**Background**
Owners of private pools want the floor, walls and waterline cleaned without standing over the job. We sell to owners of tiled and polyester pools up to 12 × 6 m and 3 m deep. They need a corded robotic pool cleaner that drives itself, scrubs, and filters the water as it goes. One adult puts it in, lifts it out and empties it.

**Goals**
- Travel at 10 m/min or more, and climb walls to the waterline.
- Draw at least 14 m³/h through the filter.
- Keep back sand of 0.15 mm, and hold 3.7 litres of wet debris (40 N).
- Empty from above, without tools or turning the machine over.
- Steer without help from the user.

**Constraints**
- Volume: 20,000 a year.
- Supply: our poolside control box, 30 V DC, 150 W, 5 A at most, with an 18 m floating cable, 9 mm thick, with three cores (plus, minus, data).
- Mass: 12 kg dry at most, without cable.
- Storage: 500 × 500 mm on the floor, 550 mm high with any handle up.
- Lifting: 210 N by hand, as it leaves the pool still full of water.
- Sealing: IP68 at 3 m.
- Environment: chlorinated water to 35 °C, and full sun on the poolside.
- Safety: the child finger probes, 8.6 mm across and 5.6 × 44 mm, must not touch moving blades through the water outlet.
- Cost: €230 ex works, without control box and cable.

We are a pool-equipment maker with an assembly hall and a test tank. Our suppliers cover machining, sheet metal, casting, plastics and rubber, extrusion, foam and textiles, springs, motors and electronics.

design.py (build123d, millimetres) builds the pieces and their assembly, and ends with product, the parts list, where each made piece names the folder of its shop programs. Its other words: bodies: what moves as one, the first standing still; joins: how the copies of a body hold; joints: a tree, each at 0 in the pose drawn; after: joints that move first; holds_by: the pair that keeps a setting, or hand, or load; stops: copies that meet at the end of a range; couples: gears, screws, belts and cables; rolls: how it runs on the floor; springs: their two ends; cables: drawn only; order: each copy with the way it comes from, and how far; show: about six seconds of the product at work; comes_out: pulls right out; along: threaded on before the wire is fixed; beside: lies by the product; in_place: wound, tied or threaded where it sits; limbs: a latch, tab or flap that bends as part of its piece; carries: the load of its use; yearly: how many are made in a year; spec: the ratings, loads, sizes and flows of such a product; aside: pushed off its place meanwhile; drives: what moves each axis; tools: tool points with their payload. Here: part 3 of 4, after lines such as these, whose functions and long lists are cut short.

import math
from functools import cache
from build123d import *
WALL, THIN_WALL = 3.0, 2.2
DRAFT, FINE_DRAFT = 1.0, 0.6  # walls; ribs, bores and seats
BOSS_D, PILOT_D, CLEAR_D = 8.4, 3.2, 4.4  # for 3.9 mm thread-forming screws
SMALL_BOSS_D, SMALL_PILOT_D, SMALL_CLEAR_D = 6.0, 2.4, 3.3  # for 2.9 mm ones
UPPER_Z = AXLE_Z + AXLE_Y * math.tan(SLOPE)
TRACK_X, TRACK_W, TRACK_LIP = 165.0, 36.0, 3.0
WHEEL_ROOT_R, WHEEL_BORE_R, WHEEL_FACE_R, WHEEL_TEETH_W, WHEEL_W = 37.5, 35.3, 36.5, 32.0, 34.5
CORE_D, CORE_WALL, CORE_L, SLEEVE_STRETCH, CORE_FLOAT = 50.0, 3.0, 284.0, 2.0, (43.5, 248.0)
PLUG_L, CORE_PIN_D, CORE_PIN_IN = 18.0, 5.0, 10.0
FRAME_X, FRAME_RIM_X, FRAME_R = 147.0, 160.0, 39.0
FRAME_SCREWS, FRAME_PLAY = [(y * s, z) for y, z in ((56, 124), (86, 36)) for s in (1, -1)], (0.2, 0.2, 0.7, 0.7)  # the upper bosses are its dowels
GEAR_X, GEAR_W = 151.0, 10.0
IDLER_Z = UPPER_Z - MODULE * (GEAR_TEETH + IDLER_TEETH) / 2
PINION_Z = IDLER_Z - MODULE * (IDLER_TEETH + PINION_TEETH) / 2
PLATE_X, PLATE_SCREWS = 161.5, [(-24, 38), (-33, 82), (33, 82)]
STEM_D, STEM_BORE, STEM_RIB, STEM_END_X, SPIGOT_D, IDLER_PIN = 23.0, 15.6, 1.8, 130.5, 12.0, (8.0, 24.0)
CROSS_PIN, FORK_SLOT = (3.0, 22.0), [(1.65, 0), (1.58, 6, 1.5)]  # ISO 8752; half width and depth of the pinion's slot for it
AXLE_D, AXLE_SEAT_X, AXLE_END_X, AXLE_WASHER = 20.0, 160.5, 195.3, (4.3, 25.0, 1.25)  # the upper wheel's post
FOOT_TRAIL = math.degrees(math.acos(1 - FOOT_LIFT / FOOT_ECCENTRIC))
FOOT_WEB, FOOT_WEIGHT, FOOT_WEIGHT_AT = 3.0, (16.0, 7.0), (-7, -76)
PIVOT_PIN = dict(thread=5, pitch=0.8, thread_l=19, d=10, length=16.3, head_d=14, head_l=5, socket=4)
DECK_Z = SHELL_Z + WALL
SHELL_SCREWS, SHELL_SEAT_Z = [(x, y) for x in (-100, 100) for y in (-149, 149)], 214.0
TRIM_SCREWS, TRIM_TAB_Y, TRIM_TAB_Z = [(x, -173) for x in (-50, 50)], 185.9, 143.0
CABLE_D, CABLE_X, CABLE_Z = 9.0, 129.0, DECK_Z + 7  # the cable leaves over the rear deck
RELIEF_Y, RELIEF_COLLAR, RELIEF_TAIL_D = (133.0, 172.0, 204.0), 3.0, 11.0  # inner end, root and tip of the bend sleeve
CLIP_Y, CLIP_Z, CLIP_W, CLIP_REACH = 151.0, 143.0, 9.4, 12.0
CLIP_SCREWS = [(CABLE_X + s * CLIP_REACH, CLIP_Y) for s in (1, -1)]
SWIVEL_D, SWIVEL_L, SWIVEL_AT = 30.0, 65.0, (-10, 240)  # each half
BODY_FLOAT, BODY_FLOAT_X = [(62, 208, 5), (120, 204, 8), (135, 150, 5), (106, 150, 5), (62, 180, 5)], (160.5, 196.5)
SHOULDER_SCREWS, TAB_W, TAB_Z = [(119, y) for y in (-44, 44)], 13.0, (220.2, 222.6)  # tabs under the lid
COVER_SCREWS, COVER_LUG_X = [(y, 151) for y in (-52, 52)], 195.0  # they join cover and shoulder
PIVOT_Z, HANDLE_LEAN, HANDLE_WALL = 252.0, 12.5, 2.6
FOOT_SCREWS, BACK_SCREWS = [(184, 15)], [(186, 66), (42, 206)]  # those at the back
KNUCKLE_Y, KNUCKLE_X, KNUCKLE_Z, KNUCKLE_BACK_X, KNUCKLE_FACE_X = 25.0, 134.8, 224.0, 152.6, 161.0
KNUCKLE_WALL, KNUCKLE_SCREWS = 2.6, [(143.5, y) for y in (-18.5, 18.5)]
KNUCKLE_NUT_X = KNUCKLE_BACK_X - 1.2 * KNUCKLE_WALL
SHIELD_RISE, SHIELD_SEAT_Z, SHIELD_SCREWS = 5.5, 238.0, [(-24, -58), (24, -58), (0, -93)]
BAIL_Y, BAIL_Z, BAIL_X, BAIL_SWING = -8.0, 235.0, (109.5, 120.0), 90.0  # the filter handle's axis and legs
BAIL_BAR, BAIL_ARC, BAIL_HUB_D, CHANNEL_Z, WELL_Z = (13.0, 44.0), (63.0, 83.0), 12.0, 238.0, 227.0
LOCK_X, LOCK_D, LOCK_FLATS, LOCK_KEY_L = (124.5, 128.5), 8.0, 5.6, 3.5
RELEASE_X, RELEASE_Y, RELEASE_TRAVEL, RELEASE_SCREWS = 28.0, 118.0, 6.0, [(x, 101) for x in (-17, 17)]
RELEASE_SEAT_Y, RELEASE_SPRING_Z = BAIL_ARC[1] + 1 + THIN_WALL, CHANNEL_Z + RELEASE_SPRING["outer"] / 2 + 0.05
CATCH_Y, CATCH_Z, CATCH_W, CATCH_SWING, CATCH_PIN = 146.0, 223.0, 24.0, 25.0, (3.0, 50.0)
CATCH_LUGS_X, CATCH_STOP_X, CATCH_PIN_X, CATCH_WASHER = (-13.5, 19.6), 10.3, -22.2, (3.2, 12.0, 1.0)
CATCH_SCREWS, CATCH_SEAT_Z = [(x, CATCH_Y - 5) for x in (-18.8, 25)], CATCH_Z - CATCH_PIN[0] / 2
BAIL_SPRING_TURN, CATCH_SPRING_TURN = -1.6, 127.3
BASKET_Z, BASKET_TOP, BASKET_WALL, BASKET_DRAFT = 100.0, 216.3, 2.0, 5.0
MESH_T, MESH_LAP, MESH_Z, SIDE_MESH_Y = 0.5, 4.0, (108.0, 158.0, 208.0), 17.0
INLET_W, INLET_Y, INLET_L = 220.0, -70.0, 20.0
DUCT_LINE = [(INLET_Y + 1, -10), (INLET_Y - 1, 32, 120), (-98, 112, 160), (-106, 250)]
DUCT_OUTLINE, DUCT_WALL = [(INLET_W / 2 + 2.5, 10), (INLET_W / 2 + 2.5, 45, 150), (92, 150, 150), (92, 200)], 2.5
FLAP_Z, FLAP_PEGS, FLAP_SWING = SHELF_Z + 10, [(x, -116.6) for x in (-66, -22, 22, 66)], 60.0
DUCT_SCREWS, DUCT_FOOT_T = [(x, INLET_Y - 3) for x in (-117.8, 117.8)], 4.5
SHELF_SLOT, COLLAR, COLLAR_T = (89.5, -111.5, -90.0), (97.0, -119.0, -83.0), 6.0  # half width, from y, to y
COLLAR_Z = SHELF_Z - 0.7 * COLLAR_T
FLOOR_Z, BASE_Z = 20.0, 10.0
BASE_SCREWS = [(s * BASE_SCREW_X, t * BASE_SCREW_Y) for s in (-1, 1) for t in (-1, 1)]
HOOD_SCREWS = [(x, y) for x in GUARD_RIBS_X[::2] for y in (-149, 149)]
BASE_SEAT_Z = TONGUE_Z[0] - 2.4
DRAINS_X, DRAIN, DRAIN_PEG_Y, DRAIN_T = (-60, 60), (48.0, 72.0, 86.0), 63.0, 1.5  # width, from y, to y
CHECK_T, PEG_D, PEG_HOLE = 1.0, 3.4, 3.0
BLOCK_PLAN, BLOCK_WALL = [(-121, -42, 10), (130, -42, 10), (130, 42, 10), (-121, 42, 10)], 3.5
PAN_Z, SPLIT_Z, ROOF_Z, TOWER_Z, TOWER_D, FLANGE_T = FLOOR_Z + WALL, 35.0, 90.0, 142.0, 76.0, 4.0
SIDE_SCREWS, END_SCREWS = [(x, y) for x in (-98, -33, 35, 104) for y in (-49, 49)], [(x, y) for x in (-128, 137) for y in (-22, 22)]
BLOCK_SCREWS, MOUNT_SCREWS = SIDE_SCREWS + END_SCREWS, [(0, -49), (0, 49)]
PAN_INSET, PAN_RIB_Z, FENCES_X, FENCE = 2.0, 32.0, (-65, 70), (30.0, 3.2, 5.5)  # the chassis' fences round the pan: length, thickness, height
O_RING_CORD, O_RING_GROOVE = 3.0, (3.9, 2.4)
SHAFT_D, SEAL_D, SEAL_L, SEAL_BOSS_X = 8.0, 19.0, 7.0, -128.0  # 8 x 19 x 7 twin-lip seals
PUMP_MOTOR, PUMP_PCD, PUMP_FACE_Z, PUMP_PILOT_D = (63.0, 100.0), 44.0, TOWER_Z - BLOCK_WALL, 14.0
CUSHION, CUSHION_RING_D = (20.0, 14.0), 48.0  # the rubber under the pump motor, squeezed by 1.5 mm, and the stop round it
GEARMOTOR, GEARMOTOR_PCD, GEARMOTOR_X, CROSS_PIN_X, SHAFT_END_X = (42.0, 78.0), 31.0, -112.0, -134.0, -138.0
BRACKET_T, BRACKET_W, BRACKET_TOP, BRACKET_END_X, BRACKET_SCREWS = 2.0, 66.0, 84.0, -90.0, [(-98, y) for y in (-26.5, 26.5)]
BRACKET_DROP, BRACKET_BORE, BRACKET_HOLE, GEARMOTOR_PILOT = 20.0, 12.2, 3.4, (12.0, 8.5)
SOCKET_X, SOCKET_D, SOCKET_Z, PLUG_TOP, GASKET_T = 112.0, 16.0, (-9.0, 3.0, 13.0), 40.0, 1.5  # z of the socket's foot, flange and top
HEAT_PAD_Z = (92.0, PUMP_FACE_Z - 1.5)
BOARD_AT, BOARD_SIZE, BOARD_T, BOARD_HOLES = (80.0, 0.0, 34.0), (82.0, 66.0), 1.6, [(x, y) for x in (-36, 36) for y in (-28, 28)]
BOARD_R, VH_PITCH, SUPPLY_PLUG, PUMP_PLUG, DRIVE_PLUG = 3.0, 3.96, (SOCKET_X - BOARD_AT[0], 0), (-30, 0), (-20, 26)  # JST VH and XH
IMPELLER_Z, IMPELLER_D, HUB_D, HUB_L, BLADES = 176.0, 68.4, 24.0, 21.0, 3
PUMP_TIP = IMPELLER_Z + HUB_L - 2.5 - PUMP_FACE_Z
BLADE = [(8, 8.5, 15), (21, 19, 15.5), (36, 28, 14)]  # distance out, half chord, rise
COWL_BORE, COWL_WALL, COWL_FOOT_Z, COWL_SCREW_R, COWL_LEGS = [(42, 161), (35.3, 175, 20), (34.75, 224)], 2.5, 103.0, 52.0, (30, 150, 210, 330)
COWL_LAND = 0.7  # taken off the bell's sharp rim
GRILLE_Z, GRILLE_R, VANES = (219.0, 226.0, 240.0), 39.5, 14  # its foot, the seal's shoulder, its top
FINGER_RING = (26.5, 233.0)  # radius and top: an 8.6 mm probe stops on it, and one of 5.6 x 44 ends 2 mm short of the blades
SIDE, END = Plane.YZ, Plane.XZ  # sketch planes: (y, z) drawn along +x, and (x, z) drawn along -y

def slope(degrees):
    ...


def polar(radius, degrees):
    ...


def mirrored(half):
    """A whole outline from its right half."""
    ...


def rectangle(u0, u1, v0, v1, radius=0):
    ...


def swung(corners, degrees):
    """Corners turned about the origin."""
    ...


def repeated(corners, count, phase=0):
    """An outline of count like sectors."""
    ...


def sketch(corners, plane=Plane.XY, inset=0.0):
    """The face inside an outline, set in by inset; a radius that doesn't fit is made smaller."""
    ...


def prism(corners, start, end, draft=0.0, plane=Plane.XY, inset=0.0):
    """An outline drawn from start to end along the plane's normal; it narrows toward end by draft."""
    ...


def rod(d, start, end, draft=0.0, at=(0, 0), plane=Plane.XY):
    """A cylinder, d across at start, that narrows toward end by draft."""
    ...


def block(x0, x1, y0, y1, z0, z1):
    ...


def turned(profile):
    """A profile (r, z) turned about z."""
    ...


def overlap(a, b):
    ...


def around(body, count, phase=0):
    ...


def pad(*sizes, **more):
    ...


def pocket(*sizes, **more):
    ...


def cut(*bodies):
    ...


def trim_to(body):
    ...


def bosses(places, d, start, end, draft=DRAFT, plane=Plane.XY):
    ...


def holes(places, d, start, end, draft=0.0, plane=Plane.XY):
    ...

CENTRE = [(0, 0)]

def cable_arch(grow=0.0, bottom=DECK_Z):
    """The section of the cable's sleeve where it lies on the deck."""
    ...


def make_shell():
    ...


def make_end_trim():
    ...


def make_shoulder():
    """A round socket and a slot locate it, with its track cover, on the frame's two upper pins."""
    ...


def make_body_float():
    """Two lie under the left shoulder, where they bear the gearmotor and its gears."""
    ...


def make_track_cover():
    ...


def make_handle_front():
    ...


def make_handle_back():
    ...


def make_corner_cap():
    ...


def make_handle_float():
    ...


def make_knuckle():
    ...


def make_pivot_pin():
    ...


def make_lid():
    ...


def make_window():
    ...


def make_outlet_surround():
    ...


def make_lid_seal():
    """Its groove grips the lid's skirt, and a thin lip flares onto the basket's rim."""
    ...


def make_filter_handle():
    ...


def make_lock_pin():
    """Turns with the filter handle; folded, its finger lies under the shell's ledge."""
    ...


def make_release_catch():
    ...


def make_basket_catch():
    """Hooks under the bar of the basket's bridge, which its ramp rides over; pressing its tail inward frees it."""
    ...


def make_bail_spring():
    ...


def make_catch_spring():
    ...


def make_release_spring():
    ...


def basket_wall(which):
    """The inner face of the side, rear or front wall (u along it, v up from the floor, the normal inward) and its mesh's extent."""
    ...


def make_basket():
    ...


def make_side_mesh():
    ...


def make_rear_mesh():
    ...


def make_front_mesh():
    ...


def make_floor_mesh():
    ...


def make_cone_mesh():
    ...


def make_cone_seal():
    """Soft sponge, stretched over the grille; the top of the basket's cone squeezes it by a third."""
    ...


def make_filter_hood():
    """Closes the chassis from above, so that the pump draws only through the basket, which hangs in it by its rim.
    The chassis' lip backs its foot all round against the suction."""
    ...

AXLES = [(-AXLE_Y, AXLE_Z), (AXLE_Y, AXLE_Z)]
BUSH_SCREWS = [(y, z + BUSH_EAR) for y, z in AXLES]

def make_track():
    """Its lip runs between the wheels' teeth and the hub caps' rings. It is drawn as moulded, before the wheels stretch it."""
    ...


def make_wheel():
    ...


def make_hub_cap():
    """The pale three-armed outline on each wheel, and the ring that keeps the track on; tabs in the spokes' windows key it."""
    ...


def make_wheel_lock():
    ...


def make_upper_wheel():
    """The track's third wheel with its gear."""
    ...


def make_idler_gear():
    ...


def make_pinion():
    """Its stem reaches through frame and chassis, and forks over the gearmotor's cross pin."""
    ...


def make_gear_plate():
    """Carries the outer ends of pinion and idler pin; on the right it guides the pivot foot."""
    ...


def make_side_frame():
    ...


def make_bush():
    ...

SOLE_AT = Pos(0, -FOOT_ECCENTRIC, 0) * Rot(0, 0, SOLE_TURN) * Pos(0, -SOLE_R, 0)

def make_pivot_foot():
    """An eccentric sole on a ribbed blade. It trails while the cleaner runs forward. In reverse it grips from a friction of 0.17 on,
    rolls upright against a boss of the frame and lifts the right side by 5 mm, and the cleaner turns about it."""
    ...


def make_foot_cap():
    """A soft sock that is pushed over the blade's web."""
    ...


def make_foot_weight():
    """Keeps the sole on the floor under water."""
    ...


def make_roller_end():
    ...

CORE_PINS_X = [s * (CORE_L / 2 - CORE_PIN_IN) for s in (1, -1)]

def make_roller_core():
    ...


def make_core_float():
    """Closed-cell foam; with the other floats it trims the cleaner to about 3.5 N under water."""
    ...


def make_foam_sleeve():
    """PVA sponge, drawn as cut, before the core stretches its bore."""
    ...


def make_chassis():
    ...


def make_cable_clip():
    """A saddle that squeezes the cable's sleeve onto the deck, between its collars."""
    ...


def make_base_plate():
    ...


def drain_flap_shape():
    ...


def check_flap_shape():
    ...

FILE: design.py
def flap(outline, pegs, thickness):
    with BuildPart() as sheet:
        pad(outline, 0, thickness)
        holes(pegs, PEG_HOLE, 0, thickness)
    return sheet.part


def make_drain_flap():
    return flap(*drain_flap_shape(), DRAIN_T)


def make_check_flap():
    return flap(*check_flap_shape(), CHECK_T)


def before_duct(offset):
    """All that lies ahead of a surface, offset behind the duct's centre line."""
    return prism([*DUCT_LINE, (-200, 250), (-200, -10)], -200, 200, plane=SIDE, inset=-offset)


def duct_outline(inset=0.0):
    """It narrows toward the front by its draft, and ends on the chassis' floor."""
    return overlap(prism(mirrored(DUCT_OUTLINE), 50, 125, FINE_DRAFT, END, inset - 0.2), block(-150, 150, -150, 0, PAN_Z - inset, 230))


def duct_end(way):
    """The ledge that carries the collar, and all that lies under its top, for the front (-1) or the back (1) of the duct."""
    weld, edge = SHELF_SLOT[2] - 1.8, COLLAR[1 if way < 0 else 2]
    start = weld - 45 * way
    ledge = prism(rectangle(-COLLAR[0], COLLAR[0], COLLAR_Z - 2.7, COLLAR_Z + 1), -start, -edge, FINE_DRAFT, END, -45 * slope(FINE_DRAFT))
    return ledge, prism(rectangle(-140, 140, 0, COLLAR_Z + 0.15), -start, -weld - 45 * way, FINE_DRAFT, END, -45 * slope(FINE_DRAFT))


def make_duct():
    depth, (ledge, below) = INLET_L / 2, duct_end(-1)
    with BuildPart() as duct:
        add(overlap(duct_outline(), before_duct(depth)))
        cut(before_duct(-depth - DUCT_WALL))
        add(overlap(ledge, before_duct(depth)))
        trim_to(below)
        cut(duct_outline(DUCT_WALL) - before_duct(-depth))
        for x, y in DUCT_SCREWS:  # forked feet
            foot = rectangle(math.copysign(INLET_W / 2 + 1, x), x + math.copysign(5.5, x), PAN_Z, PAN_Z + DUCT_FOOT_T)
            add(overlap(prism(foot, -y - 15, -y + 6, FINE_DRAFT, END, -15 * slope(FINE_DRAFT)), before_duct(depth) & block(-150, 150, -150, 0, PAN_Z, 40)))
            pocket(rectangle(x - CLEAR_D / 2, x + CLEAR_D / 2, y - 10, y + CLEAR_D / 2, 2), PAN_Z - 1, PAN_Z + DUCT_FOOT_T + 1)
    return duct.part


def make_duct_back():
    depth, (ledge, below) = INLET_L / 2, duct_end(1)
    with BuildPart() as back:
        add(overlap(duct_outline(), before_duct(depth + DUCT_WALL)))
        add(ledge)
        cut(before_duct(depth))
        # A tongue locates it in the duct for welding
        tongue = prism(mirrored(DUCT_OUTLINE), 50, 125, FINE_DRAFT, END, DUCT_WALL - 0.1) - prism(mirrored(DUCT_OUTLINE), 50, 125, FINE_DRAFT, END, DUCT_WALL + 1.4)
        add(overlap(overlap(tongue, block(-150, 150, -150, 0, PAN_Z + 2, COLLAR_Z - 1)), before_duct(depth + 1) - before_duct(depth - 2)))
        trim_to(below)
    return back.part


def collar_shape():
    half, front, back = SHELF_SLOT
    return rectangle(-COLLAR[0], *COLLAR, 6), rectangle(-half - 0.5, half + 0.5, front - 0.5, back, 1)


def make_duct_collar():
    """Soft sponge with an adhesive backing; the basket's shelf squeezes it by 30 % with 6 N."""
    outline, opening = collar_shape()
    with BuildPart() as collar:
        pad(outline, 0, COLLAR_T)
        pocket(opening, 0, COLLAR_T)
    return collar.part


# ---------------------------------------------------------------- motor block and pump
@cache
def housing_form(inset=0.0):
    """A long box for gearmotor and board, and the pump motor's tower."""
    with BuildPart() as form:
        pad(BLOCK_PLAN, SPLIT_Z, ROOF_Z - inset, DRAFT, inset=inset)
        fillet(form.faces().sort_by(Axis.Z)[-1].edges(), 4.5 - inset)
        bosses(CENTRE, TOWER_D - 2 * inset, ROOF_Z - 5, TOWER_Z - inset)
        fillet(form.faces().sort_by(Axis.Z)[-1].edges(), 4.5 - inset)
    return form.part


def block_flange(z0, z1, ears):
    return [prism(BLOCK_PLAN, z0, z1, FINE_DRAFT, inset=-5), *(rod(10.4, z0, z1, FINE_DRAFT, at) for at in ears)]


COWL_SCREWS = [polar(COWL_SCREW_R, angle) for angle in COWL_LEGS]
PUMP_PEGS = repeated([(PUMP_PCD / 2, 0)], 4)
GEARMOTOR_SCREWS = repeated([(GEARMOTOR_PCD / 2, 0)], 4, 45)


def make_motor_housing():
    ceiling, drive = ROOF_Z - BLOCK_WALL, [(0, PINION_Z)]
    with BuildPart() as housing:
        add(housing_form())
        add(block_flange(SPLIT_Z, SPLIT_Z + FLANGE_T, BLOCK_SCREWS))
        bosses(CENTRE, SEAL_D + 6.5, TOWER_Z, TOWER_Z + SEAL_L)
        bosses(drive, SEAL_D + 6.5, BLOCK_PLAN[0][0] + 2, SEAL_BOSS_X, plane=SIDE)
        bosses(COWL_SCREWS, BOSS_D + 0.4, ROOF_Z, COWL_FOOT_Z)
        bosses(BRACKET_SCREWS, BOSS_D + 0.4, ROOF_Z, ROOF_Z + 7.5)
        cut(housing_form(BLOCK_WALL))
        bosses(BRACKET_SCREWS, BOSS_D + 0.4, ceiling, BRACKET_TOP)
        holes(CENTRE, SEAL_D, TOWER_Z, TOWER_Z + SEAL_L)
        holes(drive, SEAL_D, SEAL_BOSS_X, SEAL_BOSS_X + SEAL_L, plane=SIDE)
        cut(turned([(0, TOWER_Z + SEAL_L - 0.6), (SEAL_D / 2, TOWER_Z + SEAL_L - 0.6), (SEAL_D / 2 + 0.4, TOWER_Z + SEAL_L), (0, TOWER_Z + SEAL_L)]))
        cut(rod(SEAL_D + 0.8, SEAL_BOSS_X, SEAL_BOSS_X + 0.7, 30, drive[0], SIDE))
        # Each motor's pilot enters a bore in line with its seal; pegs take the pump's torque, so that no screw pierces the wall
        holes(CENTRE, PUMP_PILOT_D + 0.1, PUMP_FACE_Z, TOWER_Z)
        holes(drive, GEARMOTOR_PILOT[0] + 0.1, SEAL_BOSS_X, GEARMOTOR_X, plane=SIDE)
        bosses(PUMP_PEGS, 3.85, PUMP_FACE_Z, PUMP_FACE_Z - 4, FINE_DRAFT)
        bosses(PUMP_PEGS, 3.75, PUMP_FACE_Z - 4, PUMP_FACE_Z - 5, 30)
        holes([(SOCKET_X, 0)], SOCKET_D + 0.3, ceiling, ROOF_Z)  # M16 panel socket
        holes([(SOCKET_X, 0)], SOCKET_D + 4.4, ROOF_Z - 0.8 * GASKET_T, ROOF_Z)
        holes(BLOCK_SCREWS, CLEAR_D, SPLIT_Z, SPLIT_Z + FLANGE_T)
        holes(COWL_SCREWS, PILOT_D, COWL_FOOT_Z, ROOF_Z - 0.5, FINE_DRAFT)
        holes(BRACKET_SCREWS, PILOT_D, BRACKET_TOP, ROOF_Z + 5.7, FINE_DRAFT)
    return housing.part

def make_housing_pan():
    """Webs tie each screw boss to the wall, and ribs carry them on across the floor."""
    (width, depth), floor = O_RING_GROOVE, PAN_Z + WALL
    board_screws = [(BOARD_AT[0] + x, y) for x, y in BOARD_HOLES]
    across, ends = [(x, y) for x, y in SIDE_SCREWS + MOUNT_SCREWS if y > 0], (SIDE_SCREWS[0][0], SIDE_SCREWS[-1][0])
    ties = lambda half: [*(rectangle(x - half, x + half, -y, y) for x, y in across), *(rectangle(x, ends[x > 0], y - half, y + half) for x, y in END_SCREWS)]
    with BuildPart() as pan:
        add(block_flange(SPLIT_Z, SPLIT_Z - 4.4, BLOCK_SCREWS + MOUNT_SCREWS))
        pad(BLOCK_PLAN, SPLIT_Z - 4, PAN_Z, DRAFT, inset=PAN_INSET)
        pad(BLOCK_PLAN, SPLIT_Z, SPLIT_Z + 1.8, 8, inset=BLOCK_WALL + 0.15)  # spigot
        bosses(BLOCK_SCREWS + MOUNT_SCREWS, BOSS_D + 0.4, SPLIT_Z, PAN_Z)
        add([prism(tie, SPLIT_Z - 4, PAN_Z, DRAFT) for tie in ties(1.6)])
        pocket(BLOCK_PLAN, SPLIT_Z + 2, floor, DRAFT, inset=PAN_INSET + WALL)
        ribs = prism(BLOCK_PLAN, floor, PAN_RIB_Z, inset=PAN_INSET + 1) - rod(CUSHION_RING_D - 2, floor, PAN_RIB_Z)
        add([overlap(prism(tie, floor, PAN_RIB_Z, DRAFT), ribs) for tie in ties(1.2)])
        for d, top in ((CUSHION_RING_D, PUMP_FACE_Z - PUMP_MOTOR[1] - 0.4), (CUSHION[0] + 5, floor + 3)):
            add(rod(d, floor, top, FINE_DRAFT) - rod(d - 4.8, floor, top, -FINE_DRAFT))
        cut(prism(BLOCK_PLAN, SPLIT_Z - depth, SPLIT_Z + 1, inset=-width / 2) - prism(BLOCK_PLAN, SPLIT_Z - depth, SPLIT_Z + 1, inset=width / 2))
        bosses(board_screws, SMALL_BOSS_D + 0.4, floor, BOARD_AT[2])
        holes(board_screws, SMALL_PILOT_D, BOARD_AT[2], floor - 0.8, FINE_DRAFT)
        holes(BLOCK_SCREWS + MOUNT_SCREWS, PILOT_D, PAN_Z, SPLIT_Z, FINE_DRAFT)
    return pan.part


def make_motor_cushion():
    """The pan presses it under the pump motor, which it holds up against the tower's roof with 170 N."""
    d, height = CUSHION
    with BuildPart() as cushion:
        bosses(CENTRE, d, 0, height, 0)
    return cushion.part


def make_motor_bracket():
    """Bent from 2 mm sheet; the gearmotor's axis is the origin."""
    top, reach = BRACKET_TOP - PINION_Z, BRACKET_END_X - GEARMOTOR_X
    with BuildPart() as bracket:
        pad([(-BRACKET_T, -BRACKET_DROP), (0, -BRACKET_DROP), (0, top - BRACKET_T, BRACKET_T), (reach, top - BRACKET_T), (reach, top),
             (-BRACKET_T, top, 2 * BRACKET_T)], -BRACKET_W / 2, BRACKET_W / 2, plane=END)
        holes(CENTRE, BRACKET_BORE, -5, 5, plane=SIDE)
        holes(GEARMOTOR_SCREWS, BRACKET_HOLE, -5, 5, plane=SIDE)
        holes([(x - GEARMOTOR_X, y) for x, y in BRACKET_SCREWS], CLEAR_D, top - 5, top)
    return bracket.part


def blade(thickness=1.1, skirt=None):
    """A twisted blade along +x, its leading edge low at +y; with skirt, all that lies under its middle down to there."""
    middle = HUB_L / 2 - 1
    with BuildPart() as body:
        if skirt is None:
            loft([sketch([(c, middle - h / 2 - thickness / 2), (0, middle - thickness * 1.3), (-c, middle + h / 2 - thickness / 2),
                          (-c, middle + h / 2 + thickness / 2),
                          (0, middle + thickness * 1.3), (c, middle - h / 2 + thickness / 2)], SIDE.offset(x)) for x, c, h in BLADE])
        else:
            loft([sketch([(c + 0.5, skirt), (c + 0.3, middle - h / 2), (-c - 0.3, middle + h / 2), (-c - 0.8, skirt)], SIDE.offset(x)) for x, c, h in BLADE])
    return body.part


def shaft_flat(start, end, draft=0.0, play=0.0):
    """The pump shaft's D-shaped end."""
    return overlap(rod(SHAFT_D + play, start, end, draft), prism(rectangle(-10, (SHAFT_D + play) / 2 - 1, -10, 10), start, end, draft))


def make_impeller():
    with BuildPart() as impeller:
        add(around(overlap(blade(), rod(IMPELLER_D, -5, 30)), BLADES))
        add(turned([(0, 0), (HUB_D / 2, 0), (HUB_D / 2 - 0.24, HUB_L, 3), (0, HUB_L)]))
        add(around(overlap(blade(skirt=-1), rod(HUB_D + 0.1, 0, HUB_L, -FINE_DRAFT)), BLADES))  # under each blade the hub tapers the other way
        cut(turned([(6.4, 0), (HUB_D / 2 - 2.2, 0), (HUB_D / 2 - 2.5, HUB_L - 2.5, 1), (6.7, HUB_L - 2.5, 1)]))
        cut(shaft_flat(HUB_L - 2.5, 0, -FINE_DRAFT, 0.1))
        holes(CENTRE, 4.3, 0, HUB_L)
    return impeller.part


def cowl_leg_room():
    """The wedge that a leg and its foot lie in, along +x."""
    return prism(mirrored([(5.6, COWL_FOOT_Z), (7.6, COWL_BORE[0][1])]), 30, 100, plane=SIDE)


def make_cowl():
    (bell_r, bell_z), splay = COWL_BORE[0], 1.0
    with BuildPart() as leg:
        add(turned([(bell_r, bell_z), (bell_r + splay, COWL_FOOT_Z), (COWL_SCREW_R + 4.4, COWL_FOOT_Z), (COWL_SCREW_R + 4.4, COWL_FOOT_Z + WALL),
                    (bell_r + splay + COWL_WALL, COWL_FOOT_Z + WALL, 1), (bell_r + COWL_WALL - COWL_LAND, bell_z)]))
        trim_to(cowl_leg_room())
    with BuildPart() as cowl:
        revolve(sketch([*COWL_BORE, *((r + COWL_WALL, *rest) for r, *rest in reversed(COWL_BORE))], END), Axis.Z)
        trim_to(rod(2 * (bell_r + COWL_WALL - COWL_LAND), bell_z, 240))
        add([leg.part.rotate(Axis.Z, angle) for angle in COWL_LEGS])
        holes(COWL_SCREWS, CLEAR_D, COWL_FOOT_Z, COWL_FOOT_Z + WALL)
    return cowl.part


def make_grille():
    (bore, seat), (bottom, shoulder, top) = COWL_BORE[-1], GRILLE_Z
    with BuildPart() as grille:
        revolve(sketch([(bore, seat), (bore + COWL_WALL + 0.05, seat), (bore + COWL_WALL + 0.2, bottom), (GRILLE_R, bottom), (GRILLE_R - 0.2, shoulder),
                        (bore + 2.6, shoulder), (bore + 2.4, top), (bore + 0.2, top)], END), Axis.Z)
        revolve(sketch([(0, top), (6, top, 1), (6.25, seat), (4.3, seat), (4.1, top - 2), (0, top - 2)], END), Axis.Z)
        add(around(prism(rectangle(5.2, bore + 1, -0.85, 0.85), seat, top - 0.4, FINE_DRAFT), VANES, 90 / VANES))
        radius, height = FINGER_RING  # sunk between the vanes
        add(rod(2 * radius + 1.7, seat, height, FINE_DRAFT) - rod(2 * radius - 1.7, seat, height, -FINE_DRAFT))
    return grille.part


def make_board():
    with BuildPart() as board:
        with BuildSketch():
            RectangleRounded(*BOARD_SIZE, BOARD_R)
            with Locations(*BOARD_HOLES):
                Circle(1.6, mode=Mode.SUBTRACT)
        extrude(amount=BOARD_T)
    return board.part


# ---------------------------------------------------------------- bought parts
@cache
def tapping_screw(d, length):
    return turned([(0, -length), (0.1 * d, -length), (d / 2, 0.8 * d - length), (d / 2, 0), (0.95 * d, 0), (0.95 * d, 0.48 * d), (0.62 * d, 0.83 * d), (0, 0.83 * d)])


@cache
def machine_screw(d, length, head_d, head_l):
    return turned([(0, -length), (0.39 * d, -length), (d / 2, 0.12 * d - length), (d / 2, 0), (head_d / 2, 0), (head_d / 2, 0.45 * head_l),
                   (0.3 * head_d, head_l), (0, head_l)])


def washer(bore, d, thickness):
    return turned(rectangle(bore / 2, d / 2, 0, thickness))


def dowel(d, length):
    return turned([(0, 0), (d / 2 - 0.3, 0), (d / 2, 0.3), (d / 2, length - 0.3), (d / 2 - 0.3, length), (0, length)])


def spring_pin(d, length, wall):
    with BuildPart() as pin:
        add(dowel(d, length))
        holes(CENTRE, d - 2 * wall, 0, length)
        pocket(rectangle(-0.1, 0.1, 0, d), 0, length)
    return pin.part


def nut(d, flats, height, insert=0.0):
    with BuildPart() as body:
        pad(repeated([(flats / math.sqrt(3), 0)], 6), 0, height)
        if insert:
            bosses(CENTRE, flats * 0.94, height, height + insert, 20)
        holes(CENTRE, d, 0, height + insert)
    return body.part


def make_socket():
    (foot, flange, top), r = SOCKET_Z, SOCKET_D / 2
    return turned([(0, foot), (r, foot), (r, 0), (r + 3.5, 0), (r + 3.5, flange), (r, flange), (r, top), (0, top)])


def make_plug():
    (_, flange, top), r = SOCKET_Z, SOCKET_D / 2
    return turned([(r, flange + 1), (r + 2.5, flange + 1), (r + 2.5, top + 4), (r + 1, top + 5), (r + 1, PLUG_TOP - 8), (CABLE_D / 2 + 2, PLUG_TOP), (0, PLUG_TOP),
                   (0, top), (r, top)])


def make_shaft_seal():
    lip, out = SHAFT_D / 2 - 0.15, SEAL_D / 2 + 0.15
    return turned([(lip, 0), (out, 0), (out, SEAL_L), (out - 1.6, SEAL_L), (out - 1.6, 2), (lip + 2.2, 2), (lip + 2.2, 5.6), (lip, 5.6), (lip + 0.6, 3)])


def make_o_ring():
    path = sketch(BLOCK_PLAN, Plane.XY.offset(SPLIT_Z - O_RING_GROOVE[1] / 2)).outer_wire()
    with BuildPart() as ring:
        with BuildSketch(Plane(path @ 0, z_dir=path % 0)):
            Circle(O_RING_CORD / 2)
        sweep(path=path)
    return ring.part


def pilot(d, length):
    return [(0, length), (d / 2 - 0.5, length), (d / 2, length - 0.8), (d / 2, 0)]


def shaft_blank(start, tip):
    """Its tip is bevelled for the seal's lips."""
    r = SHAFT_D / 2
    return turned([(0, start), (r, start), (r, tip - 1.5), (r - 0.6, tip), (0, tip)])


def make_pump_motor():
    """z = 0 is its mounting face."""
    d, length = PUMP_MOTOR
    with BuildPart() as motor:
        add(turned([*pilot(PUMP_PILOT_D, 3), (d / 2, 0, 1.5), (d / 2, -length + 16), (d / 2 - 1, -length + 16), (d / 2 - 1, -length, 2), (0, -length)]))
        add([block(d / 2 - 3, d / 2 + 2, y - 2.4, y + 2.4, 8 - length, 12 - length) for y in (-8, 8)])  # terminals
        holes(CENTRE, SHAFT_D + 0.06, 6 - length, 3)
        holes(PUMP_PEGS, 4, -10, 0)
    return motor.part


def make_heat_pad():
    """Poured round the fitted pump motor, it cures soft and leads the heat to the tower's wetted wall."""
    bore = lambda z: TOWER_D / 2 - BLOCK_WALL - (z - ROOF_Z + 5) * slope(DRAFT)
    bottom, top = HEAT_PAD_Z
    return turned([(PUMP_MOTOR[0] / 2, bottom), (bore(bottom), bottom), (bore(top), top), (PUMP_MOTOR[0] / 2, top)])


def make_pump_shaft():
    shoulder, tip = IMPELLER_Z - PUMP_FACE_Z, PUMP_TIP
    with BuildPart() as shaft:
        add(shaft_blank(6.1 - PUMP_MOTOR[1], tip))
        pocket([(SHAFT_D / 2 - 1, tip + 1), (SHAFT_D / 2 - 1, shoulder - 0.3), (SHAFT_D / 2 + 1, shoulder - 6), (SHAFT_D / 2 + 1, tip + 1)], -5, 5, plane=END)
        holes(CENTRE, 4, tip - 12, tip)
    return shaft.part


def make_gearmotor():
    """A planetary head, a motor and its Hall sensor; z = 0 is the mounting face."""
    d, length = GEARMOTOR
    with BuildPart() as motor:
        add(turned([*pilot(*GEARMOTOR_PILOT), (d / 2, 0, 0.8), (d / 2, -30), (d / 2 - 2.5, -30), (d / 2 - 2.5, 8 - length), (d / 2 - 4, 8 - length),
                    (d / 2 - 4, -length, 1), (0, -length)]))
        add(block(-d / 2 + 0.5, -d / 2 + 6, -7, 7, 1 - length, 7 - length))  # lead socket
        holes(CENTRE, SHAFT_D + 0.06, -20, GEARMOTOR_PILOT[1])
        holes(GEARMOTOR_SCREWS, 3, -8, 0)
    return motor.part


def make_drive_shaft():
    with BuildPart() as shaft:
        add(shaft_blank(-19.9, GEARMOTOR_X - SHAFT_END_X))
        holes([(0, GEARMOTOR_X - CROSS_PIN_X)], 2.98, -5, 5, plane=SIDE)
        for side in (1, -1):
            holes([(0, GEARMOTOR_X - CROSS_PIN_X)], 4, side * SHAFT_D / 2, side * (SHAFT_D / 2 - 1), 30, SIDE)
    return shaft.part


def make_cable_sleeve():
    """Moulded onto the cable by its maker: two collars take its pull, and the tail keeps it from kinking."""
    inner, root, tip = RELIEF_Y
    with BuildPart() as sleeve:
        pad(cable_arch(), -inner, -root, plane=END)
        for s in (1, -1):
            near = CLIP_Y + s * (CLIP_W / 2 + 0.1)
            pad(cable_arch(RELIEF_COLLAR), -near, -near - s * RELIEF_COLLAR, plane=END)
        loft([Plane((CABLE_X, y, CABLE_Z), z_dir=(0, 1, 0)) * Face(Wire.make_circle(r)) for y, r in ((root, CABLE_Z - DECK_Z - 0.2), (tip, RELIEF_TAIL_D / 2))])
        holes([(CABLE_X, CABLE_Z)], CABLE_D, -inner, -tip, plane=END)
    return sleeve.part


def make_swivel_half():
    """z = 0 is the middle of the swivel; the cable ends in its tail."""
    r = SWIVEL_D / 2
    return turned([(0, 0.05), (r, 0.05), (r, SWIVEL_L - 25, 10), (CABLE_D / 2 + 1.5, SWIVEL_L), (0, SWIVEL_L)])


# ---------------------------------------------------------------- where the pieces stand
def facing(x, y, z, way):
    """A place whose z axis points that way; a screw put there has its head on that side."""
    return Location(Plane((x, y, z), (0, 1, 0) if way[0] else (1, 0, 0), way))


UP, DOWN, OUT, IN, REAR, FRONT = (0, 0, 1), (0, 0, -1), (1, 0, 0), (-1, 0, 0), (0, 1, 0), (0, -1, 0)
HERE, TURN = Location(), Rot(0, 0, 180)
SIDES = ENDS = [HERE, TURN]  # right and left; front and rear
ROLLERS = [Pos(0, y, z) for y, z in AXLES]
HUBS = [roller * side for roller in ROLLERS for side in SIDES]
HANDLE = Pos(0, 0, PIVOT_Z) * Rot(90 - HANDLE_LEAN, 0, 0)
HANDLE_FACES = [HANDLE, HANDLE * Rot(0, 180, 0)]
DRIVE = TURN * facing(-GEARMOTOR_X, 0, PINION_Z, OUT)
LOCKS = [facing(way[0] * BAIL_X[1], BAIL_Y, BAIL_Z, way) for way in (OUT, IN)]
BAIL_SPRING_AT = facing(BAIL_X[0] + WALL + 0.8, BAIL_Y, BAIL_Z, OUT) * Rot(0, 0, BAIL_SPRING_TURN)
CATCH_SPRING_AT = facing(CATCH_W / 2 + 0.6, CATCH_Y, CATCH_Z, OUT) * Rot(0, 0, CATCH_SPRING_TURN)
SIDE_MESH = Location(basket_wall("side")[0])
FOOT = facing(GEAR_X + GEAR_W / 2, 0, IDLER_Z, OUT) * Rot(0, 0, FOOT_TRAIL)
SWIVEL = facing(SWIVEL_AT[0], SWIVEL_AT[1], SWIVEL_D / 2, OUT)

if __name__ == "__main__":
    end_trim, shoulder, body_float, track_cover = make_end_trim(), make_shoulder(), make_body_float(), make_track_cover()
    side_frame, bush, track, upper_wheel, gear_plate = make_side_frame(), make_bush(), make_track(), make_upper_wheel(), make_gear_plate()
    roller_core, core_float, foam_sleeve, roller_end = make_roller_core(), make_core_float(), make_foam_sleeve(), make_roller_end()
    wheel, hub_cap, wheel_lock = make_wheel(), make_hub_cap(), make_wheel_lock()
    corner_cap, handle_float, knuckle, pivot_pin = make_corner_cap(), make_handle_float(), make_knuckle(), make_pivot_pin()
    lock_pin, basket_catch, catch_spring, side_mesh = make_lock_pin(), make_basket_catch(), make_catch_spring(), make_side_mesh()
    drain_flap, shaft_seal, swivel_half, core_pin = make_drain_flap(), make_shaft_seal(), make_swivel_half(), spring_pin(CORE_PIN_D, CORE_D, 1)
    short, screw, long, small = tapping_screw(3.9, 13), tapping_screw(3.9, 16), tapping_screw(3.9, 19), tapping_screw(2.9, 9.5)
    m3_screw, m4_screw, m4_washer = machine_screw(3, 8, 5.6, 2.4), machine_screw(4, 12, 8, 3.1), washer(4.3, 9, 0.8)
    push_on_washer = washer(PEG_D - 0.15, 9.5, 0.3)
    assembly = Compound(children=[
        HERE * make_chassis(),  # Chassis-1
        HERE * make_base_plate(),  # Base plate-1
        *[facing(x, y, BASE_SEAT_Z, DOWN) * screw for x, y in BASE_SCREWS],  # Base screw
        *[Pos(x, DRAIN_PEG_Y, FLOOR_Z - DRAIN_T) * drain_flap for x in DRAINS_X],  # Drain flap
        HERE * make_duct(),  # Duct-1
        HERE * make_duct_back(),  # Duct back-1
        Pos(0, 0, COLLAR_Z) * make_duct_collar(),  # Duct collar-1
        *[Pos(x, y, PAN_Z + DUCT_FOOT_T) * short for x, y in DUCT_SCREWS],  # Duct screw
        HERE * make_filter_hood(),  # Filter hood-1
        *[Pos(x, y, DECK_Z + WALL) * short for x, y in HOOD_SCREWS],  # Hood screw
        HERE * make_motor_housing(),  # Motor housing-1
        HERE * make_housing_pan(),  # Housing pan-1
        HERE * make_o_ring(),  # Housing O-ring-1
        *[Pos(x, y, SPLIT_Z + FLANGE_T) * short for x, y in BLOCK_SCREWS],  # Housing screw
        *[facing(x, y, FLOOR_Z, DOWN) * short for x, y in MOUNT_SCREWS],  # Mount screw
        Pos(BOARD_AT) * make_board(),  # Control board-1
        *[Pos(BOARD_AT) * Pos(x, y, BOARD_T) * small for x, y in BOARD_HOLES],  # Board screw
        Pos(SOCKET_X, 0, ROOF_Z) * make_socket(),  # Cable socket-1
        Pos(SOCKET_X, 0, ROOF_Z - 0.8 * GASKET_T) * washer(SOCKET_D, SOCKET_D + 3, GASKET_T),  # Socket gasket-1
        Pos(SOCKET_X, 0, ROOF_Z - BLOCK_WALL - 4.5) * nut(SOCKET_D, 22, 4.5),  # Socket nut-1
        Pos(SOCKET_X, 0, ROOF_Z) * make_plug(),  # Cable plug-1
        *[place * shaft_seal for place in (Pos(0, 0, TOWER_Z), facing(SEAL_BOSS_X + SEAL_L, 0, PINION_Z, IN))],  # Shaft seal
        Pos(0, 0, PUMP_FACE_Z) * make_pump_motor(),  # Pump motor-1
        Pos(0, 0, PUMP_FACE_Z) * make_pump_shaft(),  # Pump rotor-1
        HERE * make_heat_pad(),  # Heat pad-1
        Pos(0, 0, PAN_Z + WALL) * make_motor_cushion(),  # Motor cushion-1
        Pos(0, 0, IMPELLER_Z) * make_impeller(),  # Impeller-1
        Pos(0, 0, IMPELLER_Z + HUB_L) * m4_screw,  # Impeller screw-1
        HERE * make_cowl(),  # Cowl-1
        HERE * make_grille(),  # Grille-1
        Pos(0, 0, GRILLE_Z[1]) * make_cone_seal(),  # Cone seal-1
        *[Pos(x, y, COWL_FOOT_Z + WALL) * short for x, y in COWL_SCREWS],  # Cowl screw
        Pos(GEARMOTOR_X, 0, PINION_Z) * make_motor_bracket(),  # Motor bracket-1
        *[facing(x, y, BRACKET_TOP - BRACKET_T, DOWN) * short for x, y in BRACKET_SCREWS],  # Bracket screw
        DRIVE * make_gearmotor(),  # Gearmotor-1
        DRIVE * make_drive_shaft(),  # Gearmotor shaft-1
        *[DRIVE * Pos(x, y, BRACKET_T) * m3_screw for x, y in GEARMOTOR_SCREWS],  # Gearmotor screw
        facing(CROSS_PIN_X, -CROSS_PIN[1] / 2, PINION_Z, REAR) * spring_pin(*CROSS_PIN, 0.6),  # Cross pin-1
        TURN * facing(GEAR_X, 0, PINION_Z, OUT) * make_pinion(),  # Pinion-1
        TURN * facing(GEAR_X, 0, IDLER_Z, OUT) * make_idler_gear(),  # Idler gear-1
        *[side * facing(FRAME_X, 0, IDLER_Z, OUT) * dowel(*IDLER_PIN) for side in SIDES],  # Idler pin
        *[side * gear_plate for side in SIDES],  # Gear plate
        *[side * facing(PLATE_X + WALL, y, z, OUT) * screw for side in SIDES for y, z in PLATE_SCREWS],  # Plate screw
        *[side * side_frame for side in SIDES],  # Side frame
        *[side * facing(FRAME_RIM_X, y, z, OUT) * short for side in SIDES for y, z in FRAME_SCREWS],  # Frame screw
        *[side * facing(FRAME_RIM_X, y, z, OUT) * bush for side in SIDES for y, z in AXLES],  # Bush
        *[side * facing(FRAME_RIM_X + THIN_WALL, y, z, OUT) * short for side in SIDES for y, z in BUSH_SCREWS],  # Bush screw
        FOOT * make_pivot_foot(),  # Pivot foot-1
        FOOT * SOLE_AT * make_foot_cap(),  # Foot cap-1
        FOOT * Pos(*FOOT_WEIGHT_AT, 0) * make_foot_weight(),  # Foot weight-1
        *[side * facing(TRACK_X, 0, UPPER_Z, OUT) * upper_wheel for side in SIDES],  # Upper wheel
        *[side * facing(AXLE_END_X, 0, UPPER_Z, OUT) * washer(*AXLE_WASHER) for side in SIDES],  # Axle washer
        *[side * facing(AXLE_END_X + AXLE_WASHER[2], 0, UPPER_Z, OUT) * short for side in SIDES],  # Axle screw
        *[roller * roller_core for roller in ROLLERS],  # Roller core
        *[roller * core_float for roller in ROLLERS],  # Core float
        *[roller * foam_sleeve for roller in ROLLERS],  # Foam sleeve
        *[hub * facing(CORE_L / 2, 0, 0, OUT) * roller_end for hub in HUBS],  # Roller end
        *[hub * Pos(CORE_PINS_X[0], 0, -CORE_D / 2) * core_pin for hub in HUBS],  # Core pin
        *[hub * facing(TRACK_X, 0, 0, OUT) * wheel for hub in HUBS],  # Wheel
        *[hub * facing(TRACK_X + WHEEL_W, 0, 0, OUT) * hub_cap for hub in HUBS],  # Hub cap
        *[hub * facing(TRACK_X + WHEEL_W + 1.6, 0, 0, OUT) * wheel_lock for hub in HUBS],  # Wheel lock
        *[hub * facing(TRACK_X + WHEEL_W + 3.4, 0, 0, OUT) * long for hub in HUBS],  # Wheel screw
        *[side * track for side in SIDES],  # Track
        *[side * track_cover for side in SIDES],  # Track cover
        *[side * facing(COVER_LUG_X - WALL, y, z, IN) * short for side in SIDES for y, z in COVER_SCREWS],  # Cover screw
        *[end * end_trim for end in ENDS],  # End trim
        *[end * Pos(x, y, TRIM_TAB_Z + 2.2) * short for end in ENDS for x, y in TRIM_SCREWS],  # Trim screw
        HERE * make_cable_sleeve(),  # Cable sleeve-1
        HERE * make_cable_clip(),  # Cable clip-1
        *[Pos(x, y, CLIP_Z + WALL) * short for x, y in CLIP_SCREWS],  # Clip screw
        SWIVEL * swivel_half,  # Swivel body-1
        SWIVEL * Rot(180, 0, 0) * swivel_half,  # Swivel rotor-1
        HERE * make_shell(),  # Shell-1
        *[Pos(x, y, SHELL_SEAT_Z + WALL) * screw for x, y in SHELL_SCREWS],  # Shell screw
        *[side * shoulder for side in SIDES],  # Shoulder
        *[TURN * Pos(sum(BODY_FLOAT_X) / 2, 0, 0) * end * facing(0, 0, 0, OUT) * body_float for end in ENDS],  # Body float
        *[side * Pos(x, y, TAB_Z[1]) * short for side in SIDES for x, y in SHOULDER_SCREWS],  # Shoulder screw
        *[side * knuckle for side in SIDES],  # Knuckle
        *[side * facing(x, y, KNUCKLE_Z - WALL, DOWN) * screw for side in SIDES for x, y in KNUCKLE_SCREWS],  # Knuckle screw
        *[side * facing(KNUCKLE_FACE_X, 0, PIVOT_Z, OUT) * pivot_pin for side in SIDES],  # Pivot pin
        *[side * facing(KNUCKLE_NUT_X, 0, PIVOT_Z, IN) * nut(5, 8, 4.7, 1.5) for side in SIDES],  # Pivot nut
        HANDLE_FACES[0] * make_handle_front(),  # Handle front-1
        HANDLE_FACES[1] * make_handle_back(),  # Handle back-1
        *[face * corner_cap for face in HANDLE_FACES],  # Corner cap
        *[face * handle_float for face in HANDLE_FACES],  # Handle float
        *[face * Pos(s * x, y, 4.5) * short for face, row in zip(HANDLE_FACES, (FOOT_SCREWS, BACK_SCREWS)) for x, y in row for s in (1, -1)],  # Handle screw
        HERE * make_lid(),  # Lid-1
        HERE * make_window(),  # Window-1
        HERE * make_outlet_surround(),  # Outlet surround-1
        *[facing(x, y, SHIELD_SEAT_Z - WALL, DOWN) * small for x, y in SHIELD_SCREWS],  # Surround screw
        HERE * make_lid_seal(),  # Lid seal-1
        HERE * make_filter_handle(),  # Filter handle-1
        *[lock * lock_pin for lock in LOCKS],  # Lock pin
        *[lock * Pos(0, 0, LOCK_X[1] - BAIL_X[1]) * tapping_screw(2.9, 19) for lock in LOCKS],  # Lock screw
        BAIL_SPRING_AT * make_bail_spring(),  # Handle spring-1
        HERE * make_release_catch(),  # Release catch-1
        facing(0, RELEASE_SEAT_Y, RELEASE_SPRING_Z, REAR) * make_release_spring(),  # Release spring-1
        *[facing(x, y, CHANNEL_Z - WALL - 0.2, DOWN) * m4_washer for x, y in RELEASE_SCREWS],  # Release washer
        *[facing(x, y, CHANNEL_Z - WALL - 1, DOWN) * small for x, y in RELEASE_SCREWS],  # Release screw
        *[end * facing(0, CATCH_Y, CATCH_Z, OUT) * basket_catch for end in ENDS],  # Basket catch
        *[end * facing(CATCH_PIN_X, CATCH_Y, CATCH_Z, OUT) * dowel(*CATCH_PIN) for end in ENDS],  # Catch pin
        *[end * facing(x, y, CATCH_SEAT_Z, DOWN) * washer(*CATCH_WASHER) for end in ENDS for x, y in CATCH_SCREWS],  # Catch washer
        *[end * facing(x, y, CATCH_SEAT_Z - CATCH_WASHER[2], DOWN) * small for end in ENDS for x, y in CATCH_SCREWS],  # Catch screw
        *[end * CATCH_SPRING_AT * catch_spring for end in ENDS],  # Catch spring
        HERE * make_basket(),  # Basket-1
        Pos(0, 0, FLAP_Z) * make_check_flap(),  # Check flap-1
        *[Pos(x, y, FLAP_Z + CHECK_T) * push_on_washer for x, y in FLAP_PEGS],  # Flap washer
        *[place * side_mesh for place in (SIDE_MESH, Pos(0, 2 * SIDE_MESH_Y, 0) * TURN * SIDE_MESH)],  # Side mesh
        Location(basket_wall("rear")[0]) * make_rear_mesh(),  # Rear mesh-1
        Location(basket_wall("front")[0]) * make_front_mesh(),  # Front mesh-1
        Pos(0, 0, BASKET_Z + BASKET_WALL) * make_floor_mesh(),  # Floor mesh-1
        HERE * make_cone_mesh(),  # Cone mesh-1
    ])


# ---------------------------------------------------------------- product
def made(name, material, finish, **more):
    return {name: {"folder": name.lower().replace(" ", "_"), "material": material, "finish": finish, **more}}


def bought(what, *names, **more):
    return {name: {"bought": what, **more} for name in names}


def copies(name, *numbers):
    return [f"{name}-{k}" for k in numbers]


def every(name, count):
    return copies(name, *range(1, count + 1))


def ones(*names):
    return [f"{name}-1" for name in names]


def put(what, way=None, travel=40):
    return {"put": [what] if isinstance(what, str) else what, **({"from": list(way), "travel": travel} if way else {})}


def group(name, *steps):
    return {"group": name, "steps": list(steps)}


def tapped(d, pitch, places, start, end):
    return [{"male": False, "d": d, "pitch": pitch, "from": [x, y, start], "to": [x, y, end]} for x, y in places]


def outside(d, pitch, start, end):
    return [{"male": True, "d": d, "pitch": pitch, "from": [0, 0, start], "to": [0, 0, end]}]


def stud(pin):
    return outside(pin["thread"], pin["pitch"], -2, -pin["thread_l"])


def hinge(name, on, at, axis=OUT, moves=None, **more):
    return {"name": name, "type": "hinge", "on": on, "moves": moves or name, "at": list(at), "axis": list(axis), **more}


def leg_tips(spring, place):
    """Where the two legs of a torsion spring end."""
    (first, second), rise = spring["legs"], spring["pitch"] * spring["wrap"] / 360
    tips = [(first, -spring["radius"], spring["wire"] / 2), (*swung([(-second, -spring["radius"])], -spring["wrap"])[0], rise + spring["wire"] / 2)]
    return [list((place * Pos(tip)).position) for tip in tips]


def torsion(copy, spring, place, first, second):
    return {"copy": copy, **{end: [body, tip] for end, body, tip in zip(("from", "to"), (first, second), leg_tips(spring, place))}}


def lead(d, finish, *points):
    return {"d": d, "finish": finish, "through": [["frame", list(at), list(way)] for at, way in points]}


def on_board(plug, aside=0.0):
    return BOARD_AT[0] + plug[0], BOARD_AT[1] + plug[1] + aside, BOARD_AT[2] + BOARD_T


def roller(k):
    ends = [c for name in ("Roller end", "Core pin", "Wheel", "Hub cap", "Wheel lock", "Wheel screw") for c in copies(name, 2 * k - 1, 2 * k)]
    return [f"Roller core-{k}", f"Core float-{k}", f"Foam sleeve-{k}", *ends]

def roller_steps(k):
    return (put(f"Roller core-{k}"), put(f"Core float-{k}", OUT, 290), put(f"Roller end-{2 * k - 1}", OUT), put(f"Roller end-{2 * k}", IN),
            put(copies("Core pin", 2 * k - 1, 2 * k), UP, 60), put(f"Foam sleeve-{k}", OUT, 360))


def frame_steps(k, out, on_pin):
    """The right (1) or left (2) frame, built on the bench."""
    return (put(f"Side frame-{k}"), put(f"Idler pin-{k}", out, 70), put(on_pin, out, 70),
            *(put(f"{name}-{k}", out, 70) for name in ("Upper wheel", "Axle washer", "Axle screw")))


def side_steps(k, out):
    """Gear plate, bushes, wheels and track of the right (1) or left (2) side."""
    return [put(f"Gear plate-{k}", out, 60), put(copies("Plate screw", 3 * k - 2, 3 * k - 1, 3 * k), out, 60),
            *(put(copies(name, 2 * k - 1, 2 * k), out, 70) for name in ("Bush", "Bush screw")), put(copies("Wheel", k, k + 2), out, 60), put(f"Track-{k}", out, 70),
            *(put(copies(name, k, k + 2), out, 60) for name in ("Hub cap", "Wheel lock", "Wheel screw"))]


def pod_steps(k, out, inward):
    """Shoulder and track cover go on as one; for a new track, two shoulder screws and two base screws free them."""
    return [group(f"pod {k}", put(f"Shoulder-{k}"), put(f"Track cover-{k}", inward, 70), put(copies("Cover screw", 2 * k - 1, 2 * k), inward, 70)),
            put(f"@pod {k}", out, 110)]


GREY, NAVY, BLACK = "#c6c6c1 plastic", "#1c2d6e plastic", "black plastic"
PUMP_UNIT, DRIVE_UNIT = "DC motor 30 V 110 W, 63 x 100, ball bearings", "geared DC motor 30 V 20 W, 42 x 78, 45:1, with Hall sensor"
HANDLE_FRONT = [0, *polar(1, 180 - HANDLE_LEAN)]
HANDLE_BACK = [-v for v in HANDLE_FRONT]
SUPPLY_LOOP = [(102, 72, IN), (84, 72, IN), (84, 54, OUT), (100, 54, OUT)]
PLUG_UNIT, SWIVEL_UNIT = "IP68 connector M16, 3 poles, 10 A", "in-line cable swivel with slip rings, IP68, 3 poles, 10 A"
STAINLESS = {"finish": "stainless steel", "material": "stainless steel 316"}
MESHES = [*every("Side mesh", 2), *ones("Rear mesh", "Front mesh", "Floor mesh", "Cone mesh")]

product = {
    "name": "Robotic pool cleaner",
    "yearly": 20000,
    # "foam" is PVA sponge in the sleeves, EPDM sponge in collar and cone seal, and closed-cell polyolefin in the floats
    # The springs' 316 is hard-drawn spring wire, of about 1,550 MPa at 1 mm and 1,600 MPa at 0.6 mm
    "pieces": {
        **made("Chassis", "PP-GF30", BLACK), **made("Base plate", "PP", BLACK), **made("Cable clip", "PP-GF30", BLACK),
        **made("Pivot foot", "acetal (POM)", BLACK), **made("Foot cap", "TPU", "black rubber"), **made("Foot weight", "stainless steel 316", "stainless steel"),
        **made("Duct", "ABS", BLACK), **made("Duct back", "ABS", BLACK), **made("Filter hood", "PP", BLACK),
        **made("Duct collar", "foam", "black foam"), **made("Cone seal", "foam", "black foam"),
        **made("Drain flap", "rubber EPDM", "black rubber"), **made("Check flap", "silicone", "grey rubber"),
        **made("Motor housing", "PP-GF30", BLACK), **made("Housing pan", "PP-GF30", BLACK), **made("Motor bracket", "stainless steel 304", "stainless steel"),
        **made("Control board", "FR4", "green"), **made("Motor cushion", "rubber EPDM", "black rubber"),
        **made("Impeller", "PP-GF30", BLACK), **made("Cowl", "PP-GF30", BLACK), **made("Grille", "PP-GF30", "#5a5b5e plastic"),
        **made("Pinion", "acetal (POM)", "white plastic"), **made("Idler gear", "acetal (POM)", "white plastic"), **made("Gear plate", "PP-GF30", BLACK),
        **made("Side frame", "PP-GF30", BLACK), **made("Bush", "acetal (POM)", BLACK),
        **made("Upper wheel", "acetal (POM)", BLACK),
        **made("Roller core", "PVC", "dark grey plastic"), **made("Foam sleeve", "foam", "#9c9c99 foam"), **made("Roller end", "PP-GF30", BLACK),
        **made("Wheel", "acetal (POM)", BLACK), **made("Hub cap", "ASA", GREY), **made("Wheel lock", "acetal (POM)", BLACK), **made("Track", "TPU", "black rubber"),
        **made("Track cover", "ASA", GREY), **made("End trim", "ASA", "#b9b9b4 plastic"), **made("Shell", "ASA", GREY), **made("Shoulder", "ASA", GREY),
        **made("Body float", "foam", "white foam"), **made("Core float", "foam", "white foam"),
        **made("Knuckle", "acetal (POM)", BLACK),
        **made("Pivot pin", "stainless steel 316", "stainless steel", threads=stud(PIVOT_PIN)),
        **made("Handle front", "ASA", GREY), **made("Handle back", "ASA", GREY), **made("Corner cap", "ASA", NAVY), **made("Handle float", "foam", "white foam"),
        **made("Lid", "ASA", NAVY), **made("Window", "PC", "clear"), **made("Outlet surround", "ASA", NAVY), **made("Lid seal", "TPE", "grey rubber"),
        **made("Filter handle", "ASA", GREY), **made("Lock pin", "acetal (POM)", BLACK), **made("Release catch", "ASA", NAVY),
        **made("Basket catch", "acetal (POM)", BLACK),
        **made("Handle spring", "stainless steel 316", "stainless steel"), **made("Catch spring", "stainless steel 316", "stainless steel"),
        **made("Release spring", "stainless steel 316", "stainless steel"),
        **made("Basket", "ABS", "dark grey plastic"),
        **{name: piece for which in ("Side", "Rear", "Front", "Floor", "Cone") for name, piece in made(f"{which} mesh", "fabric", "grey fabric").items()},
        **bought(PUMP_UNIT, "Pump motor", finish="zinc steel", material="steel", grams=1440),
        **bought(PUMP_UNIT, "Pump rotor", finish="stainless steel", material="stainless steel 316", grams=58,
                 threads=tapped(4, 0.7, CENTRE, PUMP_TIP, PUMP_TIP - 12)),
        **bought(DRIVE_UNIT, "Gearmotor", finish="zinc steel", material="steel", grams=500, threads=tapped(3, 0.5, GEARMOTOR_SCREWS, 0, -8)),
        **bought(DRIVE_UNIT, "Gearmotor shaft", finish="stainless steel", material="stainless steel 316", grams=17),
        **bought("twin-lip shaft seal 8 x 19 x 7, NBR, stainless spring", "Shaft seal", finish="black rubber", material="rubber NBR", grams=3),
        **bought("O-ring 205 x 3, NBR", "Housing O-ring", finish="black rubber", material="rubber NBR", grams=6),
        **bought("two-part silicone thermal gap filler, 2 W/mK, 23 ml", "Heat pad", finish="grey rubber", material="silicone", grams=55),
        **bought(f"panel socket of an {PLUG_UNIT}", "Cable socket", finish=BLACK, material="PA6", grams=9,
                 threads=[*outside(SOCKET_D, 1.5, 0, SOCKET_Z[0]), *outside(SOCKET_D, 1, *SOCKET_Z[1:])]),
        **bought(f"cable plug of an {PLUG_UNIT}", "Cable plug", finish=BLACK, material="PA6", grams=14,
                 threads=tapped(SOCKET_D, 1, CENTRE, SOCKET_Z[1] + 1, SOCKET_Z[2])),
        **bought("flat gasket 16 x 19 x 1.5, EPDM", "Socket gasket", finish="black rubber", material="rubber EPDM", grams=0.2),
        **bought("lock nut M16 x 1.5, nylon", "Socket nut", finish=BLACK, material="PA6", grams=2, threads=tapped(16, 1.5, CENTRE, 0, 4.5)),
        **bought("bend sleeve, moulded onto the 18 m floating cable, 3 x 1 mm2", "Cable sleeve", finish="black rubber", material="TPE", grams=9),
        **bought(SWIVEL_UNIT, "Swivel body", "Swivel rotor", finish=BLACK, material="PA6", grams=35),
        # Thread-forming screws lock themselves in their bosses; keys, not screws, carry the wheels' torque
        **bought("TAPPING 3.9x13", "Housing screw", "Mount screw", "Cowl screw", "Bracket screw", "Frame screw", "Trim screw", "Clip screw",
                 "Handle screw", "Duct screw", "Hood screw", "Bush screw", "Axle screw", "Cover screw", "Shoulder screw", **STAINLESS),
        **bought("TAPPING 3.9x16", "Base screw", "Plate screw", "Shell screw", "Knuckle screw", **STAINLESS),
        **bought("TAPPING 3.9x19", "Wheel screw", **STAINLESS),
        **bought("TAPPING 2.9x9.5", "Board screw", "Surround screw", "Release screw", "Catch screw", **STAINLESS),
        **bought("TAPPING 2.9x19", "Lock screw", **STAINLESS),
        **bought("ISO7045 M4x12 with locking patch", "Impeller screw", **STAINLESS),
        **bought("ISO7045 M3x8 with locking patch", "Gearmotor screw", **STAINLESS),
        **bought("ISO7089 M4", "Release washer", **STAINLESS), **bought("penny washer 4.3 x 25 x 1.25", "Axle washer", grams=4.7, **STAINLESS),
        **bought("penny washer 3.2 x 12 x 1", "Catch washer", grams=0.8, **STAINLESS),
        **bought("push-on retaining washer 3.4 x 9.5 x 0.3", "Flap washer", grams=0.2, flexible=True, **STAINLESS),
        **bought("ISO7040 M5", "Pivot nut", **STAINLESS),
        **bought("slotted spring pin ISO 8752 3 x 22", "Cross pin", grams=0.8, **STAINLESS),
        **bought("slotted spring pin ISO 8752 5 x 50", "Core pin", grams=4.9, **STAINLESS),
        **bought("ISO2338 8x24", "Idler pin", **STAINLESS), **bought("parallel pin 3 x 50", "Catch pin", grams=2.8, **STAINLESS),
    },
    "bodies": {
        "frame": ["Chassis-1"],
        "pinion": ones("Pinion", "Gearmotor shaft", "Cross pin"),
        "idler": ["Idler gear-1"],
        "right upper wheel": ["Upper wheel-1"],
        "left upper wheel": ["Upper wheel-2"],
        "front roller": roller(1),
        "rear roller": roller(2),
        "impeller": ones("Impeller", "Pump rotor", "Impeller screw"),
        "pivot foot": ones("Pivot foot", "Foot cap", "Foot weight"),
        "swivel": ["Swivel rotor-1"],
        "float handle": [*ones("Handle front", "Handle back"), *every("Corner cap", 2), *every("Handle float", 2), *every("Handle screw", 6)],
        "filter": [*ones("Lid", "Window", "Outlet surround", "Lid seal", "Handle spring", "Release spring"), *every("Surround screw", 3),
                   *every("Catch pin", 2), *every("Catch spring", 2), *every("Catch washer", 4), *every("Catch screw", 4)],
        "basket": ["Basket-1", *MESHES, "Check flap-1", *every("Flap washer", 4)],
        "filter handle": ["Filter handle-1", *every("Lock pin", 2), *every("Lock screw", 2)],
        "release catch": ["Release catch-1", *every("Release washer", 2), *every("Release screw", 2)],
        "rear catch": ["Basket catch-1"],
        "front catch": ["Basket catch-2"],
    },
    "joins": [
        ["Duct back-1", "Duct-1", "weld"], ["Grille-1", "Cowl-1", "weld"], ["Window-1", "Lid-1", "glue"],
        *([mesh, "Basket-1", "glue"] for mesh in MESHES),
        ["Duct collar-1", "Duct-1", "glue"],  # by its adhesive backing
        ["Heat pad-1", "Pump motor-1", "glue"],  # it cures onto the motor
        ["Cross pin-1", "Gearmotor shaft-1", "press"], ["Foot weight-1", "Pivot foot-1", "snap"],
        *([copy, on, "press"] for name, count, on in (("Shaft seal", 2, "Motor housing-1"), ("Flap washer", 4, "Basket-1")) for copy in every(name, count)),
        *([f"Core pin-{k}", f"Roller core-{(k + 1) // 2}", "press"] for k in (1, 2, 3, 4)), *([copy, "Side frame-2", "press"] for copy in every("Body float", 2)),
        # These soft pieces are stretched on by hand over pegs, skirt, grille, foot and cores
        ["Check flap-1", "Basket-1", "press"], ["Lid seal-1", "Lid-1", "press"], ["Cone seal-1", "Grille-1", "press"], ["Foot cap-1", "Pivot foot-1", "press"],
        *([f"Drain flap-{k}", "Chassis-1", "press"] for k in (1, 2)), *([f"Foam sleeve-{k}", f"Roller core-{k}", "press"] for k in (1, 2)),
    ],
